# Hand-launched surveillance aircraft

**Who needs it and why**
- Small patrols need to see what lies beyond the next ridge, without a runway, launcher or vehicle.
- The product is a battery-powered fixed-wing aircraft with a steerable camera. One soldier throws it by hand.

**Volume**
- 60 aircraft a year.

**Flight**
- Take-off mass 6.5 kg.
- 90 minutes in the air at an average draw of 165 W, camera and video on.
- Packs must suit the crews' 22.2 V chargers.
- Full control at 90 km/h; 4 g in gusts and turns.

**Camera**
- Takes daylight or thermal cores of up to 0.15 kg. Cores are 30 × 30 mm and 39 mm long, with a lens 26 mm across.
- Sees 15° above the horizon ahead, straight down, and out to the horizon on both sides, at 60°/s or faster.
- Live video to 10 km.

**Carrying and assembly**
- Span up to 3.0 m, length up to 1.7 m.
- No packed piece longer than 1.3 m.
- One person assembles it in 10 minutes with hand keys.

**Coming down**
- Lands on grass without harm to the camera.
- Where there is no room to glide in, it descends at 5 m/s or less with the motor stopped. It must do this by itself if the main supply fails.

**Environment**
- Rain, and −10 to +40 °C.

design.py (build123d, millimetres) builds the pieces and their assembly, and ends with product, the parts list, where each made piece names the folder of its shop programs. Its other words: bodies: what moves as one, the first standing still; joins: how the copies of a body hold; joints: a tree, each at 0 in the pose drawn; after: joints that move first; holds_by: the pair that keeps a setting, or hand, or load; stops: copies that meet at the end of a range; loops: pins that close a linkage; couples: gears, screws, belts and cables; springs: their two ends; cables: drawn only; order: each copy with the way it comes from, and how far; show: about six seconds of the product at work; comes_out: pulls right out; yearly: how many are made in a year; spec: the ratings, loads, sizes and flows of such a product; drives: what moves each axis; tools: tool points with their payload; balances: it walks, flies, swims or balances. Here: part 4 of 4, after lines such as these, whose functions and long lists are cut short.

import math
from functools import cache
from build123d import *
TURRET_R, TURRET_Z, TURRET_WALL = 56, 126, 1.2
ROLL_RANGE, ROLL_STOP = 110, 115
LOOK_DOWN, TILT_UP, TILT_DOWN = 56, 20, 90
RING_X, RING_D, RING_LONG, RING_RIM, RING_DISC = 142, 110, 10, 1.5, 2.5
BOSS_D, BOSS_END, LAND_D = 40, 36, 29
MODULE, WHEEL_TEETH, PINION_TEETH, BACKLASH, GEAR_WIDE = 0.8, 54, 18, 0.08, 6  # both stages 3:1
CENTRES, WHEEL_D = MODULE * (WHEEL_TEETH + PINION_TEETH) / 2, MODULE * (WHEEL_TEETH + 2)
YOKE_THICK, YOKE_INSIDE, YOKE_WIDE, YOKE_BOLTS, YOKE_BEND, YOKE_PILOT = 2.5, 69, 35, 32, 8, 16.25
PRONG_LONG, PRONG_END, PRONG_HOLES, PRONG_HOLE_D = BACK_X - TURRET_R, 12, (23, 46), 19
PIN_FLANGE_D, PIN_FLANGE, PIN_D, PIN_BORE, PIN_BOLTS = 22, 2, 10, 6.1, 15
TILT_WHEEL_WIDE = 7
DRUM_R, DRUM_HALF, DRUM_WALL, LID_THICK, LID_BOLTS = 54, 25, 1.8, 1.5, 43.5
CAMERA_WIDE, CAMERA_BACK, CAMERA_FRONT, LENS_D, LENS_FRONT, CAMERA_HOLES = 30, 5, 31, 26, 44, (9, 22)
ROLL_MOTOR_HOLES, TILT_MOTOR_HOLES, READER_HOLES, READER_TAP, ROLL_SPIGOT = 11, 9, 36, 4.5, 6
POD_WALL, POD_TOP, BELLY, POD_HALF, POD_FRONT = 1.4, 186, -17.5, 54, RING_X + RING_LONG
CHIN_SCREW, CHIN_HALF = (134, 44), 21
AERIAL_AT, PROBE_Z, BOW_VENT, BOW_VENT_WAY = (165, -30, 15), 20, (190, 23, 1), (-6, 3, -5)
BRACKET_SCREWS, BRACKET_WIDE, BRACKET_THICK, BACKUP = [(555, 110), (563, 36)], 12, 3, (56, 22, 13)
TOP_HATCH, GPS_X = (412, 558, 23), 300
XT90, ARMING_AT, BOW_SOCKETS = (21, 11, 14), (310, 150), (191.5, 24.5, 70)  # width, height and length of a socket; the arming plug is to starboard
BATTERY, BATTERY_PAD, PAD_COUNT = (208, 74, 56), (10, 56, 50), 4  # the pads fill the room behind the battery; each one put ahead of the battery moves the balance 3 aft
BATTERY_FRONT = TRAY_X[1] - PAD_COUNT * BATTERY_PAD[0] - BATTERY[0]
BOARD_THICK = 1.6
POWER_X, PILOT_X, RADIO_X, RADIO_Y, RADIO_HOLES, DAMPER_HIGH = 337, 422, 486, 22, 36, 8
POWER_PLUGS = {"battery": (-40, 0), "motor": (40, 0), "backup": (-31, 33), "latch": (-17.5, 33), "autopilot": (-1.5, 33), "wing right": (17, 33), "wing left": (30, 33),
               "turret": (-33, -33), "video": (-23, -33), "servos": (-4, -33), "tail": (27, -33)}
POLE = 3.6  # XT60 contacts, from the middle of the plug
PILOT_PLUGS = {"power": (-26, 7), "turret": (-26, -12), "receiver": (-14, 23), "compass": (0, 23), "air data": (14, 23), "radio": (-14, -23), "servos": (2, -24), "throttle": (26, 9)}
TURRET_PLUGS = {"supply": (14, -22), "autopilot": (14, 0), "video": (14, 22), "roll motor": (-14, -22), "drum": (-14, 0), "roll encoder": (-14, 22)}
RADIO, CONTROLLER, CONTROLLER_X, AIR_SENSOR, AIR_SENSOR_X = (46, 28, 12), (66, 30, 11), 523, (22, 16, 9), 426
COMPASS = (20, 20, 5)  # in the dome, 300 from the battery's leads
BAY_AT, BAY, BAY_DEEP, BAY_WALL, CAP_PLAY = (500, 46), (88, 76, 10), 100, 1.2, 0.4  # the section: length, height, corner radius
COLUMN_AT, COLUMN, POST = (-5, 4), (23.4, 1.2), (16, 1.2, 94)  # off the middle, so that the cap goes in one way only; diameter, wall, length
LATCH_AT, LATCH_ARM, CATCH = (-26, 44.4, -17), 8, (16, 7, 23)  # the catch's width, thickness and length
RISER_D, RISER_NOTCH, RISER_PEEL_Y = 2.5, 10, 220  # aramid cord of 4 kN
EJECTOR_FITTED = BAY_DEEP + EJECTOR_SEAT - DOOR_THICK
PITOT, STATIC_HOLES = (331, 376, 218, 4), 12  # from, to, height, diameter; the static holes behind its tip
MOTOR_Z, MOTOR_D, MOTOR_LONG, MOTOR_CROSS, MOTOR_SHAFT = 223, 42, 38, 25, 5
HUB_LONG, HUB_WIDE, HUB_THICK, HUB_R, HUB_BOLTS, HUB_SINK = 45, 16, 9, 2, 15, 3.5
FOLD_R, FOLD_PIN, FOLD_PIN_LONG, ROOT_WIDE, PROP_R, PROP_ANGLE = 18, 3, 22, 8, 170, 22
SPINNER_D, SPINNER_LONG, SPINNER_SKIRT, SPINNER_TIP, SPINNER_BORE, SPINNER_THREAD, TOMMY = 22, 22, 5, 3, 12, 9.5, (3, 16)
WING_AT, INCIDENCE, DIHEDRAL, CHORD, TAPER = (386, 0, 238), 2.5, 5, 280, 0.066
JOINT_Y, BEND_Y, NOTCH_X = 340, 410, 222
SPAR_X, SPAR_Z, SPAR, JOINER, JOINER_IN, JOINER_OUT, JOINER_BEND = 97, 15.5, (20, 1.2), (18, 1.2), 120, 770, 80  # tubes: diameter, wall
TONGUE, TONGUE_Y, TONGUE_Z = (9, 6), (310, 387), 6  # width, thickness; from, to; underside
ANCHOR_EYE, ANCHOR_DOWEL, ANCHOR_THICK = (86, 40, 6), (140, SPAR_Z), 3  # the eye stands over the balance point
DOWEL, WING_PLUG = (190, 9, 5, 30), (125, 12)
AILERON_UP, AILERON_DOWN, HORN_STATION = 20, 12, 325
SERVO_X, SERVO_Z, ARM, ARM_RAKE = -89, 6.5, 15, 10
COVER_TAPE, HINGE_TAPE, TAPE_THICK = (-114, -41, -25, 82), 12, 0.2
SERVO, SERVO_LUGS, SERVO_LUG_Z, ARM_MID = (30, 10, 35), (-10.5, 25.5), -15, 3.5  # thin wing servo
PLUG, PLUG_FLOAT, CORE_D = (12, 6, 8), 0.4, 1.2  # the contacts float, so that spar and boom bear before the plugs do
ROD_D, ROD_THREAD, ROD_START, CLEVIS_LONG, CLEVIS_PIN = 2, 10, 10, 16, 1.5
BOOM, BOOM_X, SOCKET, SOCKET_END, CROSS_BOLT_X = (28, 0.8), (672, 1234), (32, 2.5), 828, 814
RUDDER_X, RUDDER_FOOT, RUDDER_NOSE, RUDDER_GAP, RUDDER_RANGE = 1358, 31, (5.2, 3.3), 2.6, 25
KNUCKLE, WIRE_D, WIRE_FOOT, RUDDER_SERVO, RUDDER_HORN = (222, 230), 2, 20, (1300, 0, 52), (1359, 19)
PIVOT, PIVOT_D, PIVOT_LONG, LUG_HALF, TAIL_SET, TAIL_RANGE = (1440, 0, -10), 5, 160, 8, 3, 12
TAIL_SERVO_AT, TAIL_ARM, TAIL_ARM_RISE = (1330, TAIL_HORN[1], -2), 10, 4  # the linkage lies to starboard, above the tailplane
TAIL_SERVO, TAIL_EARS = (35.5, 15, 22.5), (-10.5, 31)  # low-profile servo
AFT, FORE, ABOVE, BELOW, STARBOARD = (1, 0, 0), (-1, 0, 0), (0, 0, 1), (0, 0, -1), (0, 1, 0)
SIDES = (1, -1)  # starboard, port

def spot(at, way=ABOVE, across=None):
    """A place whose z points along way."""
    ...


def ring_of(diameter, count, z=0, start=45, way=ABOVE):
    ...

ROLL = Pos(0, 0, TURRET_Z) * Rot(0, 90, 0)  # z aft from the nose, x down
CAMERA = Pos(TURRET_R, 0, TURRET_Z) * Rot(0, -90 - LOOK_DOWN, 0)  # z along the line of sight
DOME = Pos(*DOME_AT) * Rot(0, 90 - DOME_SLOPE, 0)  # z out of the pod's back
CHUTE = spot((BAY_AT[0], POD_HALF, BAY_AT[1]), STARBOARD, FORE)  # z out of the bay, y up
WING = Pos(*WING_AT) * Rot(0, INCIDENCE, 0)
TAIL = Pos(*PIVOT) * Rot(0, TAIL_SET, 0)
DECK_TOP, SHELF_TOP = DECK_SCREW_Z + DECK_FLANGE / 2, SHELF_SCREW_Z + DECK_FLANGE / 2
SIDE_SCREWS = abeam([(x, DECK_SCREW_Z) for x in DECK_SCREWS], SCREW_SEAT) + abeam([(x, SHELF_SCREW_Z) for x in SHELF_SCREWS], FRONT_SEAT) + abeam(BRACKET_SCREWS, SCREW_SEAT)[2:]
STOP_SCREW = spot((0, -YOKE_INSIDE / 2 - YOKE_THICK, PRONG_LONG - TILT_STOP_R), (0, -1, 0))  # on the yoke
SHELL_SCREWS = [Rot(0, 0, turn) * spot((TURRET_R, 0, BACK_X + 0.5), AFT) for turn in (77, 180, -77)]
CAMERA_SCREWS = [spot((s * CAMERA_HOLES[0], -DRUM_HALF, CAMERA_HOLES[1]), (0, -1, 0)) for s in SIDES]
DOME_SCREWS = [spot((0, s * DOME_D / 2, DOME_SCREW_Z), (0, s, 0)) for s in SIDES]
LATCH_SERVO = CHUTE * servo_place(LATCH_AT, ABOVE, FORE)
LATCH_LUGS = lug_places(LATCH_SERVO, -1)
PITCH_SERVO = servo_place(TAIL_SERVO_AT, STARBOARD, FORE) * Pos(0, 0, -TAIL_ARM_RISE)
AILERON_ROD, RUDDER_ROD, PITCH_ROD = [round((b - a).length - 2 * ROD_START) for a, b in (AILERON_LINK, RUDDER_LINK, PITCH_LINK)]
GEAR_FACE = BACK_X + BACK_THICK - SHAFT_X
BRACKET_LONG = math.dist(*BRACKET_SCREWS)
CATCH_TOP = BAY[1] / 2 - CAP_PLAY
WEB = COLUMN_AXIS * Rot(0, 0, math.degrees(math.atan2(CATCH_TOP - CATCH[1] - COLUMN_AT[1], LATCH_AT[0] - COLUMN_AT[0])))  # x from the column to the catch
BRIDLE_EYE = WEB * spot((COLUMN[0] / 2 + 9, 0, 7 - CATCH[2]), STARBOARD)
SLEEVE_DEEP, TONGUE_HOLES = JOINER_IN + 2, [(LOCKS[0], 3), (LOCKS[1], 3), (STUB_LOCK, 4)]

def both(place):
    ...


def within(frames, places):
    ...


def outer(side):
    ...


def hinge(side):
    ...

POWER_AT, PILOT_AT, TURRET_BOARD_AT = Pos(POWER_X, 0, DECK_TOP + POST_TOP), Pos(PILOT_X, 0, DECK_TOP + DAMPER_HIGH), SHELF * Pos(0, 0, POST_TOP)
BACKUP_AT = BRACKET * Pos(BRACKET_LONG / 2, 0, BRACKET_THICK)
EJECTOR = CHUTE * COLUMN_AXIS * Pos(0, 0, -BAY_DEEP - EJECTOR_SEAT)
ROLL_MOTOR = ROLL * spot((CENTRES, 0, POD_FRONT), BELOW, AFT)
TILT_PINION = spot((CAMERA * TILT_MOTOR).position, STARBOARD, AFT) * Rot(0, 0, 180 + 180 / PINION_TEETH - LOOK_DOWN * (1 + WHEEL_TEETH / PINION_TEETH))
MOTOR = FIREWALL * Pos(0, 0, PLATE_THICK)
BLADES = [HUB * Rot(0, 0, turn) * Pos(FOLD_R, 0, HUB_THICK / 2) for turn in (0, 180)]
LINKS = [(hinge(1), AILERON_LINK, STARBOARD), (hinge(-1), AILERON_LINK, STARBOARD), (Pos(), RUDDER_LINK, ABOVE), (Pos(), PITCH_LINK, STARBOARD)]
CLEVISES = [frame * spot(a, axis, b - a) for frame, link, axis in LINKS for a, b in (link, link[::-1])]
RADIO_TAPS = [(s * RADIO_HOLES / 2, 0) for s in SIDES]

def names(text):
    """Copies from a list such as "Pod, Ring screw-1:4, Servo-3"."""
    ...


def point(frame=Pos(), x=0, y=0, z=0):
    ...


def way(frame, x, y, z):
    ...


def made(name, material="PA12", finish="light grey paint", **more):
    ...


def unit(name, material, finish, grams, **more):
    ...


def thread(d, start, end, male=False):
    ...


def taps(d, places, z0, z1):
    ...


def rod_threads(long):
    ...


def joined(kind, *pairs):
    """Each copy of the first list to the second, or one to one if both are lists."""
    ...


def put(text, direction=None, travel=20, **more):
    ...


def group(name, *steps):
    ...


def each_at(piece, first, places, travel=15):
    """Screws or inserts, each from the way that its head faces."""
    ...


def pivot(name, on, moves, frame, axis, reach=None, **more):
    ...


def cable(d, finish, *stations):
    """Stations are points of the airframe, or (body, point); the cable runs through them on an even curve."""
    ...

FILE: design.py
def servo_lead(across, *points):
    """Minus, plus and signal, side by side."""
    return [cable(CORE_D, f"{colour} plastic", *[tuple(Vector(p) + Vector(across) * CORE_D * k) for p in points]) for k, colour in enumerate(("brown", "red", "orange"), -1)]


def on(frame, *points):
    return [tuple((frame * Pos(*p)).position) for p in points]


def carried(body, frame, *points):
    return [(body, p) for p in on(frame, *points)]


def lead(board_at, plugs, name, rise=16, pole=0):
    """A cable leaves its plug on a board straight upward."""
    x, y = plugs[name]
    return on(board_at, (x, y + pole * POLE, BOARD_THICK + 0.5), (x, y + pole * POLE, BOARD_THICK + rise))


power = lambda name, rise=16, pole=0: lead(POWER_AT, POWER_PLUGS, name, rise, pole)
pilot = lambda name, rise=16: lead(PILOT_AT, PILOT_PLUGS, name, rise)
turret = lambda name, rise=14: lead(TURRET_BOARD_AT, TURRET_PLUGS, name, rise)

SERVO_NAME = "thin wing servo 30 x 10 x 35, digital, metal gears 300:1, ball race, 7075 arm, 6 V, 0.9 N m, 1.9 A at stall"
TAIL_SERVO_NAME = "low-profile servo 35.5 x 15 x 22.5, digital, metal gears, ball race, 6 V, 1.1 N m, 2.3 A at stall"
MOTOR_NAME = "brushless outrunner motor 3520, 450 KV, 6S, 800 W, 40 A, M3 on a 25 cross, shaft 5"
ROLL_MOTOR_NAME, TILT_MOTOR_NAME = "planetary gear motor 16 mm, 12 V, 104:1, 50 rpm, 0.15 N m, encoder", "micro metal gear motor N20, 12 V, 250:1, 60 rpm, 0.045 N m, encoder"
ENCODER_NAME, AERIAL_NAME = "off-axis magnetic encoder ring and reader 28, bore 16, absolute 17 bit, 5 V", "quarter-wave whip aerial with moulded base"
STANDARD = {
    "ISO7380 M2.5x5": "Pin screw", "ISO7380 M2.5x10": "Tilt stop", "ISO7380 M2.5x12": "Wheel screw", "ISO7380 M2.5x16": "Camera screw", "ISO7380 M3x5": "Board screw, Radio screw",
    "ISO7380 M3x6": "Cover screw, Skid screw", "ISO7380 M3x8": "Ring screw, Hatch screw", "ISO7380 M3x10": "Yoke screw, Plate screw, Lock screw", "ISO7380 M4x10": "Pylon screw, Spar screw",
    "ISO7380 M4x12": "Boom screw", "ISO7380 M5x20": "Wing bolt", "ISO10642 M3x8": "Side screw", "ISO4762 M1.6x3": "Tilt motor screw", "ISO4762 M2x5": "Encoder screw, Roll motor screw",
    "ISO4762 M3x8": "Motor screw", "ISO4762 M3x10": "Hub screw", "ISO4762 M2x12": "Horn screw", "TAPPING 2.2x6.5": "Shell screw, Servo screw, Dome screw", "TAPPING 2.2x9.5": "Chin screw, Lid screw",
    "ISO4032 M3": "Damper nut", "ISO4032 M2": "Horn nut, Rod nut", "ISO10511 M3": "Blade nut", "ISO10511 M4": "Boom nut", "CLINCH M3": "Clinch nut", "STANDOFF M3x6": "Standoff",
    "INSERT M3x4": "Cover insert, Ring insert, Plate insert, Hatch insert, Skid insert", "INSERT M4x6": "Pylon insert", "INSERT M5x7": "Wing insert",
    "ISO2338 1.5x5": "Clevis pin", "ISO2338 3x10": "Stop pin, Key pin", "ISO2338 3x30": "Tailplane dowel", "ISO2338 5x30": "Panel dowel",
    "BEARING 6804": "Roll bearing outer ring, Roll bearing inner ring", "BEARING 688": "Tilt bearing outer ring, Tilt bearing inner ring"}
FINISHES = dict.fromkeys(("Chin screw", "Shell screw", "Dome screw"), "blackened steel") | dict.fromkeys(("Side screw", "Cover screw", "Hatch screw", "Skid screw"), "stainless steel")
PAINTED = ("Pod, Front cover, Chin, Avionics hatch, Compass dome, Parachute cap, Turret back, Turret shell, Camera drum, Pylon, Motor cowl, Centre panel right, Centre panel left, "
           "Panel root right, Panel root left, Outer panel right, Outer panel left, Wing tip right, Wing tip left, Fin, Fin panel, Rudder, Tailplane right, Tailplane left")

PIECES = {name: {"bought": size, **({"finish": FINISHES[name]} if name in FINISHES else {})} for size, users in STANDARD.items() for name in users.split(", ")}
for printed in PAINTED.split(", "):
    PIECES |= made(printed)
PIECES |= {
    **made("Drum lid", finish="white plastic"), **made("Boom bung", finish="white plastic"),
    **made("Aileron horn", finish="white plastic"), **made("Horn plate", finish="white plastic"),
    **made("Roll ring", "aluminium 6061-T6", "black anodised", threads=taps(2, ring_of(READER_HOLES, 2, start=90), BOSS_END, BOSS_END - READER_TAP)),
    **made("Roll shaft", "aluminium 7075-T6", "aluminium", threads=taps(3, ring_of(YOKE_BOLTS, 4), GEAR_FACE, GEAR_FACE + GEAR_WIDE)),
    **made("Tilt pin", "aluminium 7075-T6", "aluminium"),
    **made("Tilt wheel", "acetal (POM)", "white plastic", threads=taps(2.5, ring_of(PIN_BOLTS, 2, start=0), TILT_WHEEL_WIDE, 0)),
    **made("Yoke", "aluminium 5052-H32", "aluminium", threads=taps(2.5, [STOP_SCREW * Pos(0, 0, -YOKE_THICK), *both(lambda s: spot((0, -YOKE_INSIDE / 2, PRONG_LONG + s * PIN_BOLTS / 2), (0, -1, 0)))], YOKE_THICK, 0)),
    **made("Belly skid", "PC"), **made("Servo cover", "PC"), **made("Battery tray", "plywood", "plywood"),
    **made("Battery cushion", "foam", "dark grey foam"), **made("Battery pad", "foam", "dark grey foam"),
    **made("Avionics deck", "aluminium 5052-H32", "aluminium"), **made("Front shelf", "aluminium 5052-H32", "aluminium"),
    **made("Backup bracket", "aluminium 6061-T6", "aluminium", threads=taps(3, [Pos(), Pos(BRACKET_LONG, 0, 0)], 0, BRACKET_THICK)),
    **made("Harness anchor", "aluminium 7075-T6", "aluminium"),
    **made("Lock tongue", "aluminium 7075-T6", "aluminium", threads=[thread(d, (0, y - JOINT_Y, 0), (0, y - JOINT_Y, TONGUE[1])) for y, d in TONGUE_HOLES]),
    **made("Power board", "FR4", "green plastic"), **made("Autopilot board", "FR4", "green plastic"), **made("Turret board", "FR4", "green plastic"),
    **made("Motor plate", "aluminium 6061-T6"), **made("Propeller hub", "aluminium 7075-T6", "black anodised"),
    **made("Spinner", "aluminium 6061-T6", "aluminium", threads=taps(5, [Pos()], 0, SPINNER_THREAD)),
    **made("Ejector spring", "stainless spring steel 301", "stainless steel"), **made("Tail skid", "stainless spring steel 301", "stainless steel"),
    **made("Centre spar", "aluminium 7075-T6", "aluminium"), **made("Outer spar", "aluminium 6061-T6", "aluminium"),
    **made("Boom", "aluminium 7075-T6"), **made("Boom socket", "aluminium 6061-T6"),
    **made("Aileron right", "spruce"), **made("Aileron left", "spruce"),
    **made("Aileron rod", "stainless steel 304", "stainless steel", threads=rod_threads(AILERON_ROD)),
    **made("Rudder rod", "stainless steel 304", "stainless steel", threads=rod_threads(RUDDER_ROD)),
    **made("Tailplane rod", "stainless steel 304", "stainless steel", threads=rod_threads(PITCH_ROD)),
    **made("Rudder wire", "stainless spring steel 301", "stainless steel"), **made("Tailplane spar", "aluminium 7075-T6", "black anodised"),
    "Aerial base": unit(AERIAL_NAME, "tpu", "black plastic", 3), "Aerial whip": unit(AERIAL_NAME, "steel wire in ptfe", "white plastic", 0.4),
    "Air probe": unit("air temperature probe, NTC 10k in a 3 mm sheath", "ceramic", "white plastic", 1),
    "Video aerial": unit("ceramic patch aerial 20 x 24, 2.4 GHz", "ceramic", "white plastic", 8),
    "Satellite receiver": unit("GNSS receiver with patch aerial, 40 mm, 5 V 0.5 W", "ABS", "light grey plastic", 26),
    "Compass": unit("three-axis magnetometer module 20 x 20, I2C, 5 V", "ABS", "black plastic", 3),
    "Backup supply": unit("supercapacitor backup supply 5 V 5 A, 50 J, with charger and changeover", "PVC", "dark blue plastic", 16),
    "Cover socket": unit("keyed panel socket 21 x 11, two coaxial and two signal contacts", "pa6", "black plastic", 5),
    "Cover plug": unit("keyed plug 21 x 11, two coaxial and two signal contacts", "pa6", "black plastic", 5),
    "Power socket": unit("XT90 socket, keyed, 90 A", "pa6", "yellow plastic", 8),
    "Arming plug": unit("XT90 anti-spark loop plug, 90 A", "pa6", "light grey plastic", 12), "Battery plug": unit("XT90 plug, keyed, 90 A", "pa6", "yellow plastic", 9),
    "Battery": unit("lithium polymer battery 6S 22.2 V 16 Ah 15C, with protection board, thermistor and fuse", "lithium polymer", "dark blue plastic", 1950),
    "Battery strap": unit("hook-and-loop strap 20 x 350", "webbing", "black fabric", 5, flexible=True),
    "Damper": unit("rubber buffer mount 8 x 8 M3, stud 6 mm and tapped hole", "rubber", "black rubber", 1.5, threads=[thread(3, (0, 0, 0), (0, 0, -6), True), thread(3, (0, 0, DAMPER_HIGH), (0, 0, DAMPER_HIGH - 4))]),
    "Command radio": unit("telemetry radio modem, 5 V 2 W", "aluminium", "dark grey paint", 35, threads=taps(3, [Pos(x, y, 0) for x, y in RADIO_TAPS], 0, 5)),
    "Video transmitter": unit("video transmitter 2.4 GHz, 12 V 5 W", "aluminium", "black anodised", 45, threads=taps(3, [Pos(x, y, 0) for x, y in RADIO_TAPS], 0, 5)),
    "Parachute": unit("annular parachute 1.9 m in ripstop nylon, drag coefficient 2.2, packed in its bag, with bridle and riser", "fabric", "orange fabric", 260),
    "Wave washer": unit("wave spring washer for bearing 6201, 31.6 x 26.4 x 0.4, 50 N", "spring steel", "bright steel", 0.7, flexible=True),
    "Shaft bush": unit("nylon cable bush 10 x 12 x 43, flanged", "pa6", "white plastic", 1.8), "Pin bush": unit("nylon cable bush 5.3 x 6 x 19, flanged", "pa6", "white plastic", 0.2),
    "Circlip": unit("shaft circlip DIN 471 20 x 1.2, groove 19 x 1.3", "spring steel", "blackened spring steel", 1.3),
    "Roll encoder ring": unit(ENCODER_NAME, "steel", "black magnetic rim on steel", 7), "Roll encoder": unit(ENCODER_NAME, "FR4", "green plastic", 4),
    "Tilt magnet": unit("diametrically magnetised disc magnet 6 x 2, N35", "neodymium", "nickel", 0.4),
    "Tilt encoder": unit("on-axis magnetic encoder module AS5600, 12 bit, 3.3 V", "FR4", "green plastic", 1.5),
    "Roll motor": unit(ROLL_MOTOR_NAME, "steel", "steel", 42, threads=taps(2, both(lambda s: Pos(0, s * ROLL_MOTOR_HOLES / 2, 0)), 0, -3.5)), "Roll motor shaft": unit(ROLL_MOTOR_NAME, "steel", "steel", 0.9),
    "Tilt motor": unit(TILT_MOTOR_NAME, "steel", "zinc steel", 10.5, threads=taps(1.6, both(lambda s: Pos(s * TILT_MOTOR_HOLES / 2, 0, 0)), 0, -2)), "Tilt motor shaft": unit(TILT_MOTOR_NAME, "steel", "steel", 0.8),
    "Pinion": unit("spur pinion module 0.8, 18 teeth, 6 wide, D bore 3", "brass", "brass", 7.5),
    "Window": unit("multispectral zinc sulphide window 38 x 2, coated for daylight and 8 to 12 um", "zinc sulphide", "black glass", 9),
    "Camera": unit("daylight zoom camera core 30 x 30, with gyros and electronic stabiliser, 12 V 3 W", "aluminium", "black anodised", 85, threads=taps(2.5, CAMERA_SCREWS, CAMERA_WIDE / 2 - DRUM_HALF, CAMERA_WIDE / 2 - DRUM_HALF - 7)),
    "Pitot tube": unit("pitot-static probe 4 x 45, four static holes, two nipples", "stainless steel", "stainless steel", 3),
    "Airspeed sensor": unit("air data module, differential sensor MS4525 and a barometer on its static port, 5 V", "PBT", "black plastic", 5),
    "Motor controller": unit("brushless speed controller 6S 60 A with brake", "aluminium", "black anodised", 62),
    "Motor stator": unit(MOTOR_NAME, "copper on silicon steel", "copper", 120, threads=taps(3, ring_of(MOTOR_CROSS, 4, start=0), 0, 5)),
    "Motor bell": unit(MOTOR_NAME, "aluminium and steel", "grey anodised", 90,
                       threads=[thread(5, (0, 0, MOTOR_LONG + 17), (0, 0, MOTOR_LONG + 5), True), *taps(3, ring_of(HUB_BOLTS, 2, start=0), MOTOR_LONG, MOTOR_LONG - 6)]),
    "Blade": unit("folding pusher propeller blade 13.5 x 8, root 8, pin 3", "carbon-filled pa6", "black plastic", 11),
    "Blade pin": unit("propeller blade bolt M3 x 22, ground shank 3 x 15.5, class 12.9", "steel", "blackened steel", 1.7, threads=[thread(FOLD_PIN, (0, 0, -FOLD_PIN_LONG), (0, 0, 0.5 - HUB_WIDE), True)]),
    "Signal plug": unit("keyed blind-mate plug, six floating contacts, 5 A", "pa6", "green plastic", 1), "Signal socket": unit("keyed blind-mate socket, six contacts, 5 A", "pa6", "green plastic", 1),
    "Hinge tape": unit("glass-fibre hinge tape 12 mm", "PET", "white plastic", 2, flexible=True), "Cover tape": unit("vinyl sealing tape 14 mm", "PVC", "white plastic", 0.9, flexible=True),
    "Servo": unit(SERVO_NAME, "aluminium", "black anodised", 23), "Servo arm": unit(SERVO_NAME, "steel and aluminium", "black anodised", 2),
    "Latch arm": unit(SERVO_NAME, "steel and aluminium", "black anodised", 1.6),
    "Tailplane servo": unit(TAIL_SERVO_NAME, "aluminium", "black anodised", 28), "Tailplane servo arm": unit(TAIL_SERVO_NAME, "steel and aluminium", "aluminium", 2),
    "Clevis": unit("steel clevis M2", "steel", "blackened steel", 1.2, threads=[thread(2, (CLEVIS_LONG, 0, 0), (7, 0, 0))]),
    "Pivot bush": unit("flanged plain bush 5 x 7 x 5, flange 11, plastic", "filled pa6 with solid lubricant", "dark grey plastic", 0.22),
}

SURFACES = ["right aileron", "left aileron", "rudder", "tailplane"]
SERVO_ARMS = names("Servo arm-1:3, Tailplane servo arm")
SERVO_CASES = names("Servo-1:3, Tailplane servo")
SERVO_AXES = [(hinge(s) * Pos(SERVO_X, 0, SERVO_Z), STARBOARD) for s in SIDES] + [(Pos(*RUDDER_SERVO), ABOVE), (Pos(*TAIL_SERVO_AT), STARBOARD)]
RODS = names("Aileron rod-1:2, Rudder rod, Tailplane rod")
DOME_OUT, LOOK, WING_UP, WING_DOWN = way(DOME, 0, 0, 1), way(CAMERA, 0, 0, 1), way(WING, 0, 0, 1), way(WING, 0, 0, -1)
PORT = (0, -1, 0)


def link_steps(k, approach):
    """Rod k is screwed into its clevises and locked, laid over arm and horn, and pinned."""
    frame, link, axis = LINKS[k]
    ends = (2 * k + 1, 2 * k + 2)
    return [group(f"{SURFACES[k]} rod", put(RODS[k]), *[put(f"{piece}-{n}", way(CLEVISES[n - 1], -1, 0, 0)) for n in ends for piece in ("Rod nut", "Clevis")]),
            put(f"@{SURFACES[k]} rod", approach, 40), put(f"Clevis pin-{ends[0]}:{ends[1]}", way(frame, *axis), 8)]


def outer_panel_steps(k, side):
    hand, out, up, down = ("right", "left")[k - 1], way(outer(side), 0, side, 0), way(outer(side), 0, 0, 1), way(outer(side), 0, 0, -1)
    return [group(f"{hand} root", put(f"Panel root {hand}"), put(f"Lock tongue-{k}", (0, -side, 0), 55), put(f"Spar screw-{k}", WING_DOWN), put(f"Panel dowel-{k}, Signal plug-{k + 2}", (0, -side, 0))),
            group(f"{hand} aileron", put(f"Aileron {hand}"), put(f"Aileron horn-{k}", down), put(f"Horn plate-{k}", up), put(f"Horn screw-{2 * k - 1}:{2 * k}", down), put(f"Horn nut-{2 * k - 1}:{2 * k}", up)),
            group(f"{hand} wing", put(f"Outer spar-{k}"), put(f"@{hand} root", (0, -side, 0), 210),
                  put(f"Outer panel {hand}", out, 890), put(f"Wing tip {hand}", out, 300), put(f"@{hand} aileron", way(hinge(side), 1, 0, 0), 60), put(f"Hinge tape-{k}", path=[way(hinge(side), 0, 0, -3), way(hinge(side), -30, 0, 0), way(hinge(side), 0, 0, -40)]),
                  put(f"Servo-{k}, Servo arm-{k}", down, 30), put(f"Servo screw-{2 * k - 1}:{2 * k}", down), put(f"Servo cover-{k}", down), put(f"Cover tape-{k}", down), *link_steps(k - 1, down))]


def wing_cables(side):
    hand, x, z = "right" if side > 0 else "left", *WING_PLUG
    y = side * WING_PLUG[1]
    return [*servo_lead(STARBOARD, *power(f"wing {hand}"), (398, 18 + side * 10, 146), (446, side * 16, 163), (470, side * 12, 187), (484, side * 12, 204), *on(WING, (x - 4, y, -20), (x, y, -9))),
            *servo_lead(AFT, *on(WING, (x, y, 8), (x, y + side * 2, 13), (x, y + side * 10, 17), (x, side * 45, 14), (x, side * 110, z), (x, side * 265, z), (x, side * (JOINT_Y - 9), z))),
            *servo_lead(ABOVE, *on(WING, (x, side * (JOINT_Y + 8), z), (x, side * (BEND_Y - 10), z)), *on(outer(side), (x, side * 85, z), (x, side * 260, z), (x - 8, side * 350, 11), (x, side * 384, 8)),
                  *on(hinge(side), (SERVO_X + 4, side * 54, SERVO_Z), (SERVO_X + 6, side * (ARM_MID + SERVO[2]), SERVO_Z)))]


def bow_plug(side, x, z=XT90[2]):
    """A lead's end at the battery's or the cover's plug; z is measured up from the socket's mouth."""
    return BOW_SOCKETS[0] + x, side * BOW_SOCKETS[1], BOW_SOCKETS[2] + z


def cover_lead(k, *end):
    """From the cover's plug, round a loop that lets the cover come clear before it is unplugged."""
    loop = [bow_plug(-1, 0, -XT90[2]), (190, -23, 45), (181, -19, 38), (173, -14, 47), (175, -11, 60), (187, -10, 66), (198, -11, 59), (201, -14, 47)]
    return [*[(x, y + 2.2 * k, z) for x, y, z in loop], *end]


def tail_lead(side, *end):
    """Through the bung's spine, between lock nut and key pin, and along the boom."""
    return servo_lead(STARBOARD, (BOOM_X[0] + PLUG[2], 3 * side, 0), *[(CROSS_BOLT_X + s * 10, 2 * side, 1) for s in (-1, 1)], (1000, 5 * side, -6), *end)


# Supply rails
#   22.2 V, 60 A: battery > XT90 > arming plug > shunt on the power board > motor controller (40 A peak) > three phases of the motor; 12 AWG silicone leads, laid side by side
#   Four step-down converters of 5 A on the power board, each behind a 2 A fuse of its own:
#   6 V, wing:    wing seat plugs > two aileron servos, 1.9 A each at stall, each on its own 5 A contacts
#   6 V, tail:    boom plug > rudder (1.9 A) and tailplane servo (2.3 A), each on its own 5 A contacts
#                 A changeover switch on the power board, limited to 2.5 A, gives the tailplane servo alone the backup's 5 V when the 6 V is lost
#   5 V:          backup supply > latch servo (1.6 A) and autopilot (3.3 V regulator), satellite receiver, compass, air data, air probe, command radio (0.8 A in all)
#   12 V:         video transmitter, turret board > two H-bridges (roll 0.6 A, tilt 0.2 A at stall), camera; the turret board feeds both encoders
#   On each board, sockets of one series and pin count have supply and ground on the same pins, so that no swapped lead shorts a rail.
#   The autopilot brakes the propeller before it opens the latch. If the battery or the 5 V rail fails in flight, the backup holds autopilot, latch and tailplane servo; the autopilot pulls up to 12 m/s, for 4 s at most, and the parachute is thrown.
#   The arming plug lies in the battery's plus lead: pulled, it cuts the motor and all four converters. The parachute is loaded from the side, 150 ahead of the propeller, with the motor disarmed.
CABLES = [
    cable(4.6, "red plastic", (BATTERY_FRONT, 3, 58), (194, 3, 57), (186, 5, 47), (188, 12, 36), (195, 21, 37), bow_plug(1, 5, -20)),
    cable(4.6, "black plastic", (BATTERY_FRONT, -2, 58), (191, -2, 58), (180, 1, 49), (178, 10, 37), (184, 20, 37), bow_plug(1, -5, -20)),
    cable(4.6, "red plastic", bow_plug(1, 5), (200, 27, 96), (214, 32, 103), (240, 30, 107), (270, 22, 126), (290, 16, 145), (303, 26, 150), (305, 40, 150)),
    cable(4.6, "black plastic", bow_plug(1, -5), (191, 24, 98), (208, 24, 106), (238, 24, 109), (268, 17, 128), (284, 6, 145), (295, -3, 146), *power("battery", 26, -1)[::-1]),
    cable(4.6, "red plastic", (315, 40, 150), (313, 24, 151), (304, 9, 149), *power("battery", 26, 1)[::-1]),
    *[cable(4.6, colour, *power("motor", 30, s), (410, s * 5, 164), (452, s * 4, 172), (468, s * 4, 187), (478, s * 4, 193), (CONTROLLER_X - CONTROLLER[0] / 2, s * 4, 194)) for colour, s in (("red plastic", 1), ("black plastic", -1))],
    *[cable(4.6, colour, (CONTROLLER_X + CONTROLLER[0] / 2, y, 195), (585, y, 196), (625, y, 190), *on(MOTOR, (y, -30, -9), (y, -27, -2), (y, -17.2, 3)))
      for colour, y in (("red plastic", 5), ("yellow plastic", 0), ("black plastic", -5))],
    cable(3.5, "grey plastic", *power("autopilot"), (366, 22, 136), *pilot("power", 13)[::-1]),
    cable(3, "grey plastic", *power("servos"), (376, -26, 138), *pilot("servos")[::-1]),
    cable(3, "red plastic", *power("backup"), (326, 16, 132), (356, -16, 132), (400, -36, 134), (500, -40, 128), (544, -39, 122), *on(BACKUP_AT, (-BACKUP[0] / 2, 0, BACKUP[2] / 2))),
    cable(2, "grey plastic", *pilot("compass"), (460, 18, 140), (540, 14, 130), *on(DOME, (-22, 4, -36), (-22, 0, -4), (-18, 0, 4), (-COMPASS[0] / 2, 0, 4.5))),
    cable(3, "red plastic", *power("turret"), (288, -32, 150), (250, -28, 164), *turret("supply")[::-1]),
    cable(3, "red plastic", *power("video"), (350, -30, 142), (396, -16, 148), (440, 14, 142), (452, 26, 126), (RADIO_X - RADIO[0] / 2 + 6, 28, DECK_TOP + RADIO[2])),
    cable(3, "grey plastic", *pilot("turret"), (370, -18, 152), (290, -12, 160), (248, 0, 164), *turret("autopilot")[::-1]),
    cable(3, "grey plastic", *pilot("receiver"), (380, 24, 156), (326, 14, 160), (GPS_X + 3, 2, 162), (GPS_X, 0, POD_TOP - 10)),
    cable(3, "grey plastic", *pilot("radio"), (436, -34, 142), (466, -28, 132), (RADIO_X - 14, -RADIO_Y, DECK_TOP + RADIO[2])),
    cable(2.4, "grey plastic", *pilot("air data"), (452, 18, 160), (458, 14, 186), (450, 6, 197), (AIR_SENSOR_X + AIR_SENSOR[0] / 2, 3, 194)),
    cable(3.2, "orange plastic", *pilot("throttle"), (466, 9, 160), (478, 9, 184), (482, 9, 192), (CONTROLLER_X - CONTROLLER[0] / 2, 9, 196)),
    *servo_lead(STARBOARD, *power("latch"), (350, 42, 132), (440, 36, 136), (505, 8, 124), (528, -20, 104), *on(LATCH_SERVO, (8, 0, -SERVO[2] - 12), (8, 0, -SERVO[2]))),
    cable(4, "orange plastic", *power("tail"), (400, -41, 128), (500, -30, 124), (546, -26, 112), (570, -10, 80), (584, 0, 36), (616, 0, 4), (BOOM_X[0] - 9, 0, 0)),
    *wing_cables(1), *wing_cables(-1),
    *tail_lead(1, (BOOM_X[1], 3, 3), (1262, 0, 8), (1278, 0, 16), (RUDDER_SERVO[0] - SERVO[0] / 4, 0, 18)),
    *tail_lead(-1, (BOOM_X[1], -4, -3), (1270, -5, -2), *on(PITCH_SERVO, (TAIL_SERVO[0] - TAIL_SERVO[1] / 2, 0, -18))),
    cable(3, "black plastic", *turret("roll motor", 10), (214, -30, 162), (242, -26, 150), (244, -16, 116), (220, -4, 99), (POD_FRONT + 44, 0, TURRET_Z - CENTRES)),
    cable(2.4, "grey plastic", *turret("roll encoder", 10), (194, 10, 158), (187, 2, 150), (182, 0, TURRET_Z + 14)),
    cable(3.6, "black plastic", *turret("drum", 12), (214, 8, 166), (244, 10, 158), (250, 6, 134), (230, 0, 123), (190, 0, TURRET_Z), (176, 0, TURRET_Z),
          *carried("turret", ROLL, (0, 0, 134), (-8, -8, 120), (-24, -30, 108), (-20, -43, 88), (-4, -48, 68), (0, -42, TURRET_R + 1), (0, -34, TURRET_R)),
          *carried("camera", CAMERA, (0, -20, 0), (0, -8, -3), (0, 0, CAMERA_BACK))),
    # The drum's cable ends in three plugs of 0.8 pitch, 4.6 x 1.8, which pass both bushes one after another; its other plug leaves with the turret, through the bulkhead
    # It fans out at the camera's back; the tilt motor's and encoder's cores are drawn from there
    *[cable(CORE_D, colour, *carried("camera", CAMERA * Pos(s, 0, 0), (3, 0, CAMERA_BACK), (6, -6, -6), (6, -17, -16), (2, -18, -CENTRES + 2), (0, -8.5, -CENTRES))) for colour, s in (("red plastic", 1), ("black plastic", -1))],
    cable(1.6, "grey plastic", *carried("camera", CAMERA, (-3, 0, CAMERA_BACK), (-4, 3, -3), (-4, 9, -5), (-4, 16, -5))),
    cable(2, "black plastic", *turret("video"), (250, 32, 160), (330, 40, 140), (440, 41, 132), (RADIO_X - 6, 34, 128), (RADIO_X, 30, DECK_TOP + RADIO[2])),
    cable(2, "black plastic", (RADIO_X - RADIO[0] / 2, 33, 109), (450, 42, 114), (420, 44, 116), (330, 45, 117), (296, 44, 117), (278, 28, 112), (262, -10, 106), (232, -22, 101), (204, -24, 96), bow_plug(-1, 5)),
    cable(1.8, "black plastic", (RADIO_X - RADIO[0] / 2, -33, 109), (450, -42, 114), (420, -44, 116), (320, -45, 117), (272, -42, 112), (226, -35, 104), (198, -27, 98), bow_plug(-1, 0)),
    cable(1.2, "white plastic", *pilot("air data", 20), (400, 0, 154), (300, -42, 132), (268, -42, 116), (222, -35, 107), (193, -27, 100), bow_plug(-1, -5)),
    cable(2, "black plastic", *cover_lead(1, (196, -7, 36), (182, 0, CHIN_SCREW[1] - 9), (160, 0, CHIN_SCREW[1] - 9), (CHIN_SCREW[0] + 16, 0, CHIN_SCREW[1] - 7))),
    cable(1.8, "black plastic", *cover_lead(0, (202, -21, 34), (198, -28, 24), (189, AERIAL_AT[1], PROBE_Z + 1), (AERIAL_AT[0] + 2, AERIAL_AT[1], PROBE_Z + 1))),
    cable(1.2, "white plastic", *cover_lead(-1, (202, -24, 32), (199, -29, 22), (190, AERIAL_AT[1], PROBE_Z - 1), (AERIAL_AT[0] + 2, AERIAL_AT[1], PROBE_Z - 1))),
    # Total and static pressure
    *[cable(2.4, "clear", (PITOT[1] + 4 + 2 * s, 0, PITOT[2] + 1.2 * s), (390 + 2 * s, 2 * s, PITOT[2] - 3 + 2 * s), (401 + 2 * s, 4 * s, 202), (AIR_SENSOR_X - AIR_SENSOR[0] / 2, 4 * s, 194)) for s in SIDES],
    # The bridle ties the bag to the cap
    cable(RISER_D, "light grey fabric", *carried("cap", CHUTE * BRIDLE_EYE, *[(0, 0, s * COLUMN[0] / 2) for s in SIDES])),
    # The one riser is taped up the starboard side, and round the wing outside the propeller's disc; it peels off, and hangs the aircraft level from the anchor
    cable(RISER_D, "light grey fabric", *carried("cap", CHUTE, (RISER_NOTCH, CATCH_TOP - 1.8, 6 - BAY_DEEP)), *on(CHUTE, (RISER_NOTCH, CATCH_TOP - 1.8, -6), (RISER_NOTCH, CATCH_TOP - 1, 0.5)),
          *[(BAY_AT[0] - RISER_NOTCH, y, z) for y, z in ((55.4, 92), (55.4, 125), (55.4, 160), (52, 174.7), (42.7, 184), (34, 189.5), (29.2, 196), (28.4, 208), (28.4, 224), (30, 229.5))],
          *on(WING, (105, 35, -1.6), (110, 43, -1.5), (124, 58, -1.5), (250, RISER_PEEL_Y - 20, -1.5), (CHORD - 3, RISER_PEEL_Y, -1.5), (CHORD + 1.6, RISER_PEEL_Y, 0.5), (CHORD - 4, RISER_PEEL_Y - 3, 3.4),
              (224, 156, 16.3), (168, 93, 27.2), (112, 30, 33.6), (ANCHOR_EYE[0], 5, ANCHOR_EYE[1]), (ANCHOR_EYE[0], -5, ANCHOR_EYE[1]))),
]

product = {
    "name": "Hand-launched fixed-wing surveillance aircraft",
    "yearly": 60,
    "pieces": PIECES,
    "bodies": {
        "airframe": names("Pod"),
        "turret": names("Roll shaft, Roll bearing inner ring-1:2, Circlip, Shaft bush, Pin bush, Roll encoder ring, Turret back, Yoke, Tilt stop, Yoke screw-1:4, Tilt pin-1:2, Wheel screw-1:2, Pin screw-1:2, Tilt wheel, "
                        "Tilt magnet, Tilt bearing inner ring-1:2, Turret shell, Shell screw-1:3"),
        "camera": names("Camera drum, Drum lid, Lid screw-1:3, Tilt bearing outer ring-1:2, Window, Camera, Camera screw-1:2, Tilt motor, Tilt motor screw-1:2, Tilt encoder"),
        "roll pinion": names("Roll motor shaft, Pinion-1"),
        "tilt pinion": names("Tilt motor shaft, Pinion-2"),
        "propeller": names("Motor bell, Propeller hub, Hub screw-1:2, Spinner, Blade pin-1:2, Blade nut-1:2"),
        "first blade": names("Blade-1"),
        "second blade": names("Blade-2"),
        "right aileron": names("Aileron right, Aileron horn-1, Horn plate-1, Horn screw-1:2, Horn nut-1:2"),
        "left aileron": names("Aileron left, Aileron horn-2, Horn plate-2, Horn screw-3:4, Horn nut-3:4"),
        "rudder": names("Rudder"),
        "tailplane": names("Tailplane right, Tailplane left, Tailplane spar, Tailplane dowel-1:2"),
        **{f"{surface} arm": [arm] for surface, arm in zip(SURFACES, SERVO_ARMS)},
        **{f"{surface} rod": [RODS[k], *(f"{piece}-{2 * k + n}" for piece in ("Clevis", "Clevis pin", "Rod nut") for n in (1, 2))] for k, surface in enumerate(SURFACES)},
        "latch": names("Latch arm"),
        "cap": names("Parachute cap, Parachute"),
    },
    "joins": joined(
        "press", ("Cover insert-1:4", "Front cover"), ("Ring insert-1:4, Pylon insert-1:4, Hatch insert-1:4", "Pod"), ("Plate insert-1:4, Wing insert-1:4", "Pylon"), ("Skid insert-1:2", "Fin"),
        ("Clinch nut-1:8, Standoff-1:4", "Avionics deck"), ("Clinch nut-9:12, Standoff-5:8", "Front shelf"), ("Arming plug, Battery plug, Cover plug", "Power socket-1:2, Cover socket"),
        ("Stop pin, Roll bearing outer ring-1", "Roll ring"), ("Roll bearing inner ring-1:2", "Roll shaft"), ("Clevis pin-1:8", "Clevis-1:8"),
    ) + joined(
        "glue", ("Belly skid, Power socket-1:2, Cover socket, Compass, Boom socket, Signal socket-5, Ejector spring", "Pod"), ("Satellite receiver", "Avionics hatch"), ("Aerial base, Air probe, Video aerial", "Front cover"),
        ("Roll encoder ring, Shaft bush", "Roll shaft"), ("Pin bush", "Tilt pin-2"), ("Tilt bearing outer ring-1:2", "Drum lid, Camera drum"), ("Tilt magnet", "Tilt pin-1"), ("Pinion-1:2", "Roll motor shaft, Tilt motor shaft"),
        ("Battery strap-1:2, Battery cushion", "Battery tray"), ("Battery pad-1:4", "Battery, Battery pad-1:3"), ("Backup supply", "Backup bracket"), ("Window", "Camera drum"), ("Tilt encoder", "Drum lid"),
        ("Pitot tube, Airspeed sensor, Motor controller, Signal socket-1:2", "Pylon"), ("Centre panel right, Centre panel left, Harness anchor", "Centre spar"), ("Centre panel right", "Centre panel left"),
        ("Centre panel right, Centre panel left, Harness anchor", "Panel dowel-3"), ("Signal plug-1:2, Signal socket-3:4", "Centre panel right, Centre panel left"),
        ("Signal plug-3:4, Panel dowel-1:2, Lock tongue-1:2, Outer spar-1:2, Outer panel right, Outer panel left", "Panel root right, Panel root left"),
        ("Outer spar-1:2, Wing tip right, Wing tip left, Hinge tape-1:2, Cover tape-1:2", "Outer panel right, Outer panel left"),
        ("Outer spar-1:2, Hinge tape-1:2", "Wing tip right, Wing tip left"), ("Hinge tape-1:2", "Aileron right, Aileron left"), ("Cover tape-1:2", "Servo cover-1:2"),
        ("Boom bung, Fin", "Boom"), ("Signal plug-5, Boom nut, Key pin", "Boom bung"), ("Fin panel, Rudder wire, Pivot bush-1:2", "Fin"),
        ("Tailplane spar, Tailplane dowel-1:2", "Tailplane right"), ("Tailplane spar, Tailplane dowel-1:2", "Tailplane left"),
    ) + joined("tie", ("Battery strap-1:2", "Battery")) + joined("snap", ("Circlip", "Roll shaft")),

    "joints": [
        pivot("roll", "airframe", "turret", ROLL * Pos(0, 0, RING_X + 18), ABOVE, (-ROLL_RANGE, ROLL_RANGE)),
        pivot("roll pinion", "airframe", "roll pinion", ROLL_MOTOR, BELOW),
        pivot("tilt", "turret", "camera", CAMERA, STARBOARD, (LOOK_DOWN - TILT_DOWN, LOOK_DOWN + TILT_UP)),
        pivot("tilt pinion", "camera", "tilt pinion", TILT_PINION, ABOVE),
        pivot("propeller", "airframe", "propeller", MOTOR * Pos(0, 0, 15), ABOVE),
        *[pivot(f"{n} fold", "propeller", f"{n} blade", frame, PORT, (0, 90), holds_by="load") for n, frame in zip(("first", "second"), BLADES)],
        *[pivot(SURFACES[k], "airframe", SURFACES[k], hinge(s) * Pos(0, 0, -TAPE_THICK / 2), STARBOARD, (-AILERON_UP, AILERON_DOWN), flexes=f"Hinge tape-{k + 1}") for k, s in enumerate(SIDES)],
        pivot("rudder", "airframe", "rudder", Pos(RUDDER_X, 0, RUDDER_SERVO[2]), ABOVE, (-RUDDER_RANGE, RUDDER_RANGE)),
        pivot("tailplane", "airframe", "tailplane", TAIL, STARBOARD, (-TAIL_RANGE - TAIL_SET, TAIL_RANGE - TAIL_SET)),
        *[pivot(f"{surface} arm", "airframe", f"{surface} arm", *SERVO_AXES[k]) for k, surface in enumerate(SURFACES)],
        *[pivot(f"{surface} rod", f"{surface} arm", f"{surface} rod", CLEVISES[2 * k], ABOVE) for k, surface in enumerate(SURFACES)],
        pivot("latch", "airframe", "latch", CHUTE * Pos(*LATCH_AT), ABOVE, (0, 90)),
        {"name": "cap", "type": "slide", "on": "airframe", "moves": "cap", "at": point(CHUTE), "axis": list(STARBOARD), "range": [0, BAY_DEEP + 2], "comes_out": True, "after": {"latch": 90}, "holds_by": ["Latch arm-1", "Parachute cap-1"]},
    ],
    "stops": [{"joint": f"{n} fold", "at": at, "between": [f"Blade-{k}", "Propeller hub-1"]} for k, n in enumerate(("first", "second"), 1) for at in (0, 90)],
    "springs": [{"copy": "Ejector spring-1", "from": ["airframe", point(EJECTOR)], "to": ["cap", point(EJECTOR, z=EJECTOR_FITTED)]}],
    "loops": [{"between": [f"{surface} rod", surface], "at": point(CLEVISES[2 * k + 1]), "axis": way(CLEVISES[2 * k + 1], 0, 0, 1)} for k, surface in enumerate(SURFACES)],
    "couples": [{"follows": "roll pinion", "drive": "roll", "ratio": -WHEEL_TEETH / PINION_TEETH, "between": ["Pinion-1", "Roll shaft-1"]},
                {"follows": "tilt pinion", "drive": "tilt", "ratio": WHEEL_TEETH / PINION_TEETH, "between": ["Pinion-2", "Tilt wheel-1"]}],
    # At the joint: the gear motors through 3:1 at 90%, the servos (a third of stall when steady) through their arms and horns
    "drives": [
        {"joint": "roll", "by": names("Roll motor, Roll motor shaft"), "rated": 0.4, "peak": 0.8, "speed": 90},
        {"joint": "tilt", "by": names("Tilt motor, Tilt motor shaft"), "rated": 0.12, "peak": 0.4, "speed": 90},
        {"joint": "propeller", "by": names("Motor stator, Motor bell"), "rated": 0.6, "peak": 0.8, "speed": 51000},
        *[{"joint": SURFACES[k], "by": [SERVO_CASES[k], SERVO_ARMS[k]], "rated": rated, "peak": peak, "speed": speed}
          for k, (rated, peak, speed) in enumerate([(0.5, 1.5, 180), (0.5, 1.5, 180), (0.36, 1.1, 310), (0.97, 2.9, 150)])],
        {"joint": "latch", "by": names("Servo-4, Latch arm"), "rated": 0.25, "peak": 0.75, "speed": 330},  # on 5 V; the arm itself is the cap's bolt
    ],
    "tools": [{"on": "Camera drum-1", "at": point(CAMERA, 0, 0, 22), "payload_kg": 0.15}],
    "balances": True,
    "cables": CABLES,
    "order": [
        put("Pod"), put("Ring insert-1:4", FORE), put("Pylon insert-1:4, Hatch insert-1:4", ABOVE), put("Power socket-1", STARBOARD), put("Power socket-2, Cover socket", BELOW, 16),
        put("Belly skid", BELOW), put("Signal socket-5", AFT, 90), put("Boom socket", AFT, 80), put("Compass", DOME_OUT), put("Compass dome", DOME_OUT, 30), *each_at("Dome screw", 1, within([DOME], DOME_SCREWS)),
        group("backup", put("Backup bracket"), put("Backup supply", STARBOARD)), put("@backup", path=[[0, 32, 0], [0, 0, 60], [-70, 0, 0], [0, 0, 110]]), *each_at("Side screw", 13, SIDE_SCREWS[12:]),
        put("Servo-4, Latch arm", path=[[0, 0, 12], [0, -19, 0], [0, 0, 110]]), *each_at("Servo screw", 7, LATCH_LUGS, 8),
        put("Ejector spring", STARBOARD, 110), group("cap", put("Parachute cap"), put("Parachute", way(CHUTE * WEB, -1, 0, 0), 100)),
        put("@cap", STARBOARD, 110, aside={"Latch arm-1": [0, 0, 4]}),  # the arm is turned out of the bay while the cap is pushed home
        group("shelf", put("Front shelf"), put("Clinch nut-9:10", PORT, 5), put("Clinch nut-11:12", STARBOARD, 5), put("Standoff-5:8", BELOW), put("Turret board", ABOVE), put("Board screw-5:8", ABOVE)),
        put("@shelf", path=[[62, 0, 0], [0, 0, -108], [-260, 0, 0]]), *each_at("Side screw", 9, SIDE_SCREWS[8:12]),
        group("deck", put("Avionics deck"), put("Clinch nut-1:4", PORT, 5), put("Clinch nut-5:8", STARBOARD, 5), put("Standoff-1:4", BELOW), put("Damper-1:4, Command radio, Video transmitter", ABOVE),
              put("Damper nut-1:4, Radio screw-1:4", BELOW), put("Power board, Autopilot board", ABOVE), put("Board screw-1:4, Board screw-9:12", ABOVE)),
        put("@deck", path=[[-58, 0, 0], [0, 0, -82], [-380, 0, 0]]), *each_at("Side screw", 1, SIDE_SCREWS[:8]),
        group("roll unit", put("Roll ring"), put("Stop pin", FORE), put("Roll bearing outer ring-1, Roll bearing inner ring-1", FORE), put("Roll motor, Roll motor shaft", AFT), put("Roll motor screw-1:2", FORE),
              put("Pinion-1", FORE), put("Roll shaft", FORE, 45), put("Shaft bush", FORE, 50), put("Wave washer", AFT), put("Roll bearing outer ring-2, Roll bearing inner ring-2", AFT), put("Circlip", AFT),
              put("Roll encoder ring", AFT), put("Roll encoder", AFT), put("Encoder screw-1:2", AFT)),
        group("lid", put("Drum lid"), put("Tilt bearing outer ring-1, Tilt bearing inner ring-1", STARBOARD), put("Tilt encoder", PORT), put("Tilt motor, Tilt motor shaft", PORT), put("Tilt motor screw-1:2", STARBOARD), put("Pinion-2", STARBOARD)),
        group("drum", put("Camera drum"), put("Tilt bearing outer ring-2, Tilt bearing inner ring-2", PORT), put("Window", LOOK), put("Camera", STARBOARD, 45), put("Camera screw-1:2", PORT),
              put("@lid", STARBOARD, 45), put("Lid screw-1:3", STARBOARD)),
        group("drive pin", put("Tilt pin-1"), put("Tilt magnet", PORT)),
        group("turret", put("@roll unit"), put("Turret back", FORE), put("Yoke", FORE, 60), put("Yoke screw-1:4", FORE), put("@drum", FORE, 90), put("Tilt wheel", LOOK, 80), put("@drive pin", STARBOARD),
              put("Tilt pin-2", PORT), put("Pin bush", PORT, 25), put("Wheel screw-1:2", STARBOARD), put("Pin screw-1:2, Tilt stop", PORT)),
        put("@turret", FORE, 60), put("Ring screw-1:4", FORE, 30), put("Turret shell", FORE, 150), *each_at("Shell screw", 1, within([ROLL], SHELL_SCREWS)),
        group("pylon", put("Pylon"), put("Wing insert-1:4, Signal socket-1:2", WING_UP), put("Plate insert-1:4", AFT), put("Pitot tube", FORE, 30),
              put("Airspeed sensor", path=[[0, 0, 14], [250, 0, 0]]), put("Motor controller", path=[[0, 0, 14], [180, 0, 0]])),
        put("@pylon", ABOVE, 40), put("Pylon screw-1:4", ABOVE, 11),
        group("motor", put("Motor plate"), put("Motor stator, Motor bell", AFT), put("Motor screw-1:4", FORE)), put("@motor", AFT), put("Motor cowl", AFT, 70), put("Plate screw-1:4", AFT),
        group("hatch", put("Avionics hatch"), put("Satellite receiver", ABOVE)), put("@hatch", ABOVE, 14), put("Hatch screw-1:4", ABOVE, 10),  # after the leads are plugged, through the hatchway
        group("battery", put("Battery tray"), put("Battery cushion", ABOVE), put("Battery", ABOVE), *[put(f"Battery pad-{k + 1}", AFT) for k in range(PAD_COUNT)], put("Battery strap-1:2", in_place="tied")),
        put("@battery", FORE, 320), put("Battery plug, Cover plug", BELOW, 12),
        group("front cover", put("Front cover"), put("Cover insert-1:2", STARBOARD), put("Cover insert-3:4", PORT), put("Aerial base, Aerial whip", BELOW), put("Air probe", FORE), put("Video aerial", BELOW, 8),
              put("Chin", FORE, 80), put("Chin screw-1", STARBOARD), put("Chin screw-2", PORT)),
        put("@front cover", FORE, 300), put("Cover screw-1:2", STARBOARD), put("Cover screw-3:4", PORT),
        group("bung", put("Boom bung"), put("Signal plug-5", FORE), put("Boom nut", AFT)),
        group("tail", put("Boom"), put("@bung", FORE, 160), put("Key pin", ABOVE), put("Fin", AFT, 110), put("Skid insert-1:2", BELOW), put("Tail skid", BELOW), put("Skid screw-1:2", BELOW),
              put("Pivot bush-1", STARBOARD), put("Pivot bush-2", PORT), put("Tailplane servo, Tailplane servo arm", PORT, 45), put("Servo screw-9:10", PORT),
              put("Servo-3, Servo arm-3", PORT, 40), put("Servo screw-5:6", PORT), put("Fin panel", PORT),
              put("Tailplane spar", STARBOARD, 100), put("Tailplane right", STARBOARD, 100), put("Tailplane dowel-1:2", PORT, 35), put("Tailplane left", PORT, 100), *link_steps(3, ABOVE),
              put("Rudder", AFT, 30), put("Rudder wire", ABOVE, 250), *link_steps(2, STARBOARD)),
        put("@tail", AFT, 180), put("Boom screw", BELOW),
        *[group(f"{hand} centre", put(f"Centre panel {hand}"), put(f"Signal plug-{k}", WING_DOWN), put(f"Signal socket-{k + 2}", (0, s, 0)))
          for k, hand, s in ((1, "right", 1), (2, "left", -1))],
        group("centre", put("Centre spar"), put("Harness anchor", STARBOARD, 360), put("Panel dowel-3", STARBOARD), put("@right centre", STARBOARD, 360), put("@left centre", PORT, 360)),
        put("@centre", WING_UP, 40), put("Wing bolt-1:4", WING_UP, 45),
        *outer_panel_steps(1, 1), put("@right wing", STARBOARD, 140), *outer_panel_steps(2, -1), put("@left wing", PORT, 140), put("Lock screw-1:4", WING_DOWN),
        group("propeller", put("Propeller hub"), *[step for k, frame in enumerate(BLADES, 1) for step in (put(f"Blade-{k}", way(frame, 1, 0, 0)), put(f"Blade pin-{k}", way(frame, 0, 1, 0), 25), put(f"Blade nut-{k}", way(frame, 0, -1, 0)))]),
        put("@propeller", AFT, 30), put("Hub screw-1:2", AFT), put("Spinner", AFT), put("Arming plug", STARBOARD),
    ],
    "show": [
        {"move": {"tilt": 70, "propeller": 540, "right aileron": -18, "left aileron": 11, "rudder": 22}, "seconds": 1.4},
        {"move": {"roll": 80, "tilt": 10, "propeller": 1620, "right aileron": 11, "left aileron": -18, "rudder": -22, "tailplane": -13}, "seconds": 1.6},
        {"move": {"roll": -80, "tilt": -25, "propeller": 2700, "right aileron": 0, "left aileron": 0, "rudder": 0, "tailplane": 8}, "seconds": 1.6},
        {"move": {"roll": 0, "tilt": 0, "propeller": 3240, "tailplane": 0}, "seconds": 1},
        {"move": {"first fold": 88, "second fold": 88, "latch": 90}, "seconds": 0.6},
        {"move": {"cap": BAY_DEEP}, "seconds": 0.4},
    ],
    "spec": {"grams": 6500, "size": [1540, 2980, None], "volts": 22.2, "watts": 165, "run_hours": 1.5,
             "loads": [{"joint": "tailplane", "newtons": 20}, {"joint": "rudder", "newtons": 4}, *({"joint": name, "newtons": 8} for name in SURFACES[:2]),  # air loads at full throw and 90 km/h
                       {"on": "Outer spar-1", "newtons": 64, "way": WING_UP, "at": point(outer(1), SPAR_X, 430, SPAR_Z)},  # an outer panel's lift at 4 g, less its weight
                       {"on": "Harness anchor-1", "newtons": 470, "way": [0.8, 0, 0.6], "at": point(WING, ANCHOR_EYE[0], 0, ANCHOR_EYE[1])}]},  # the canopy's opening shock at 11.3 m/s; at 12 m/s, where the latch opens after a pull-up, it is 530
}
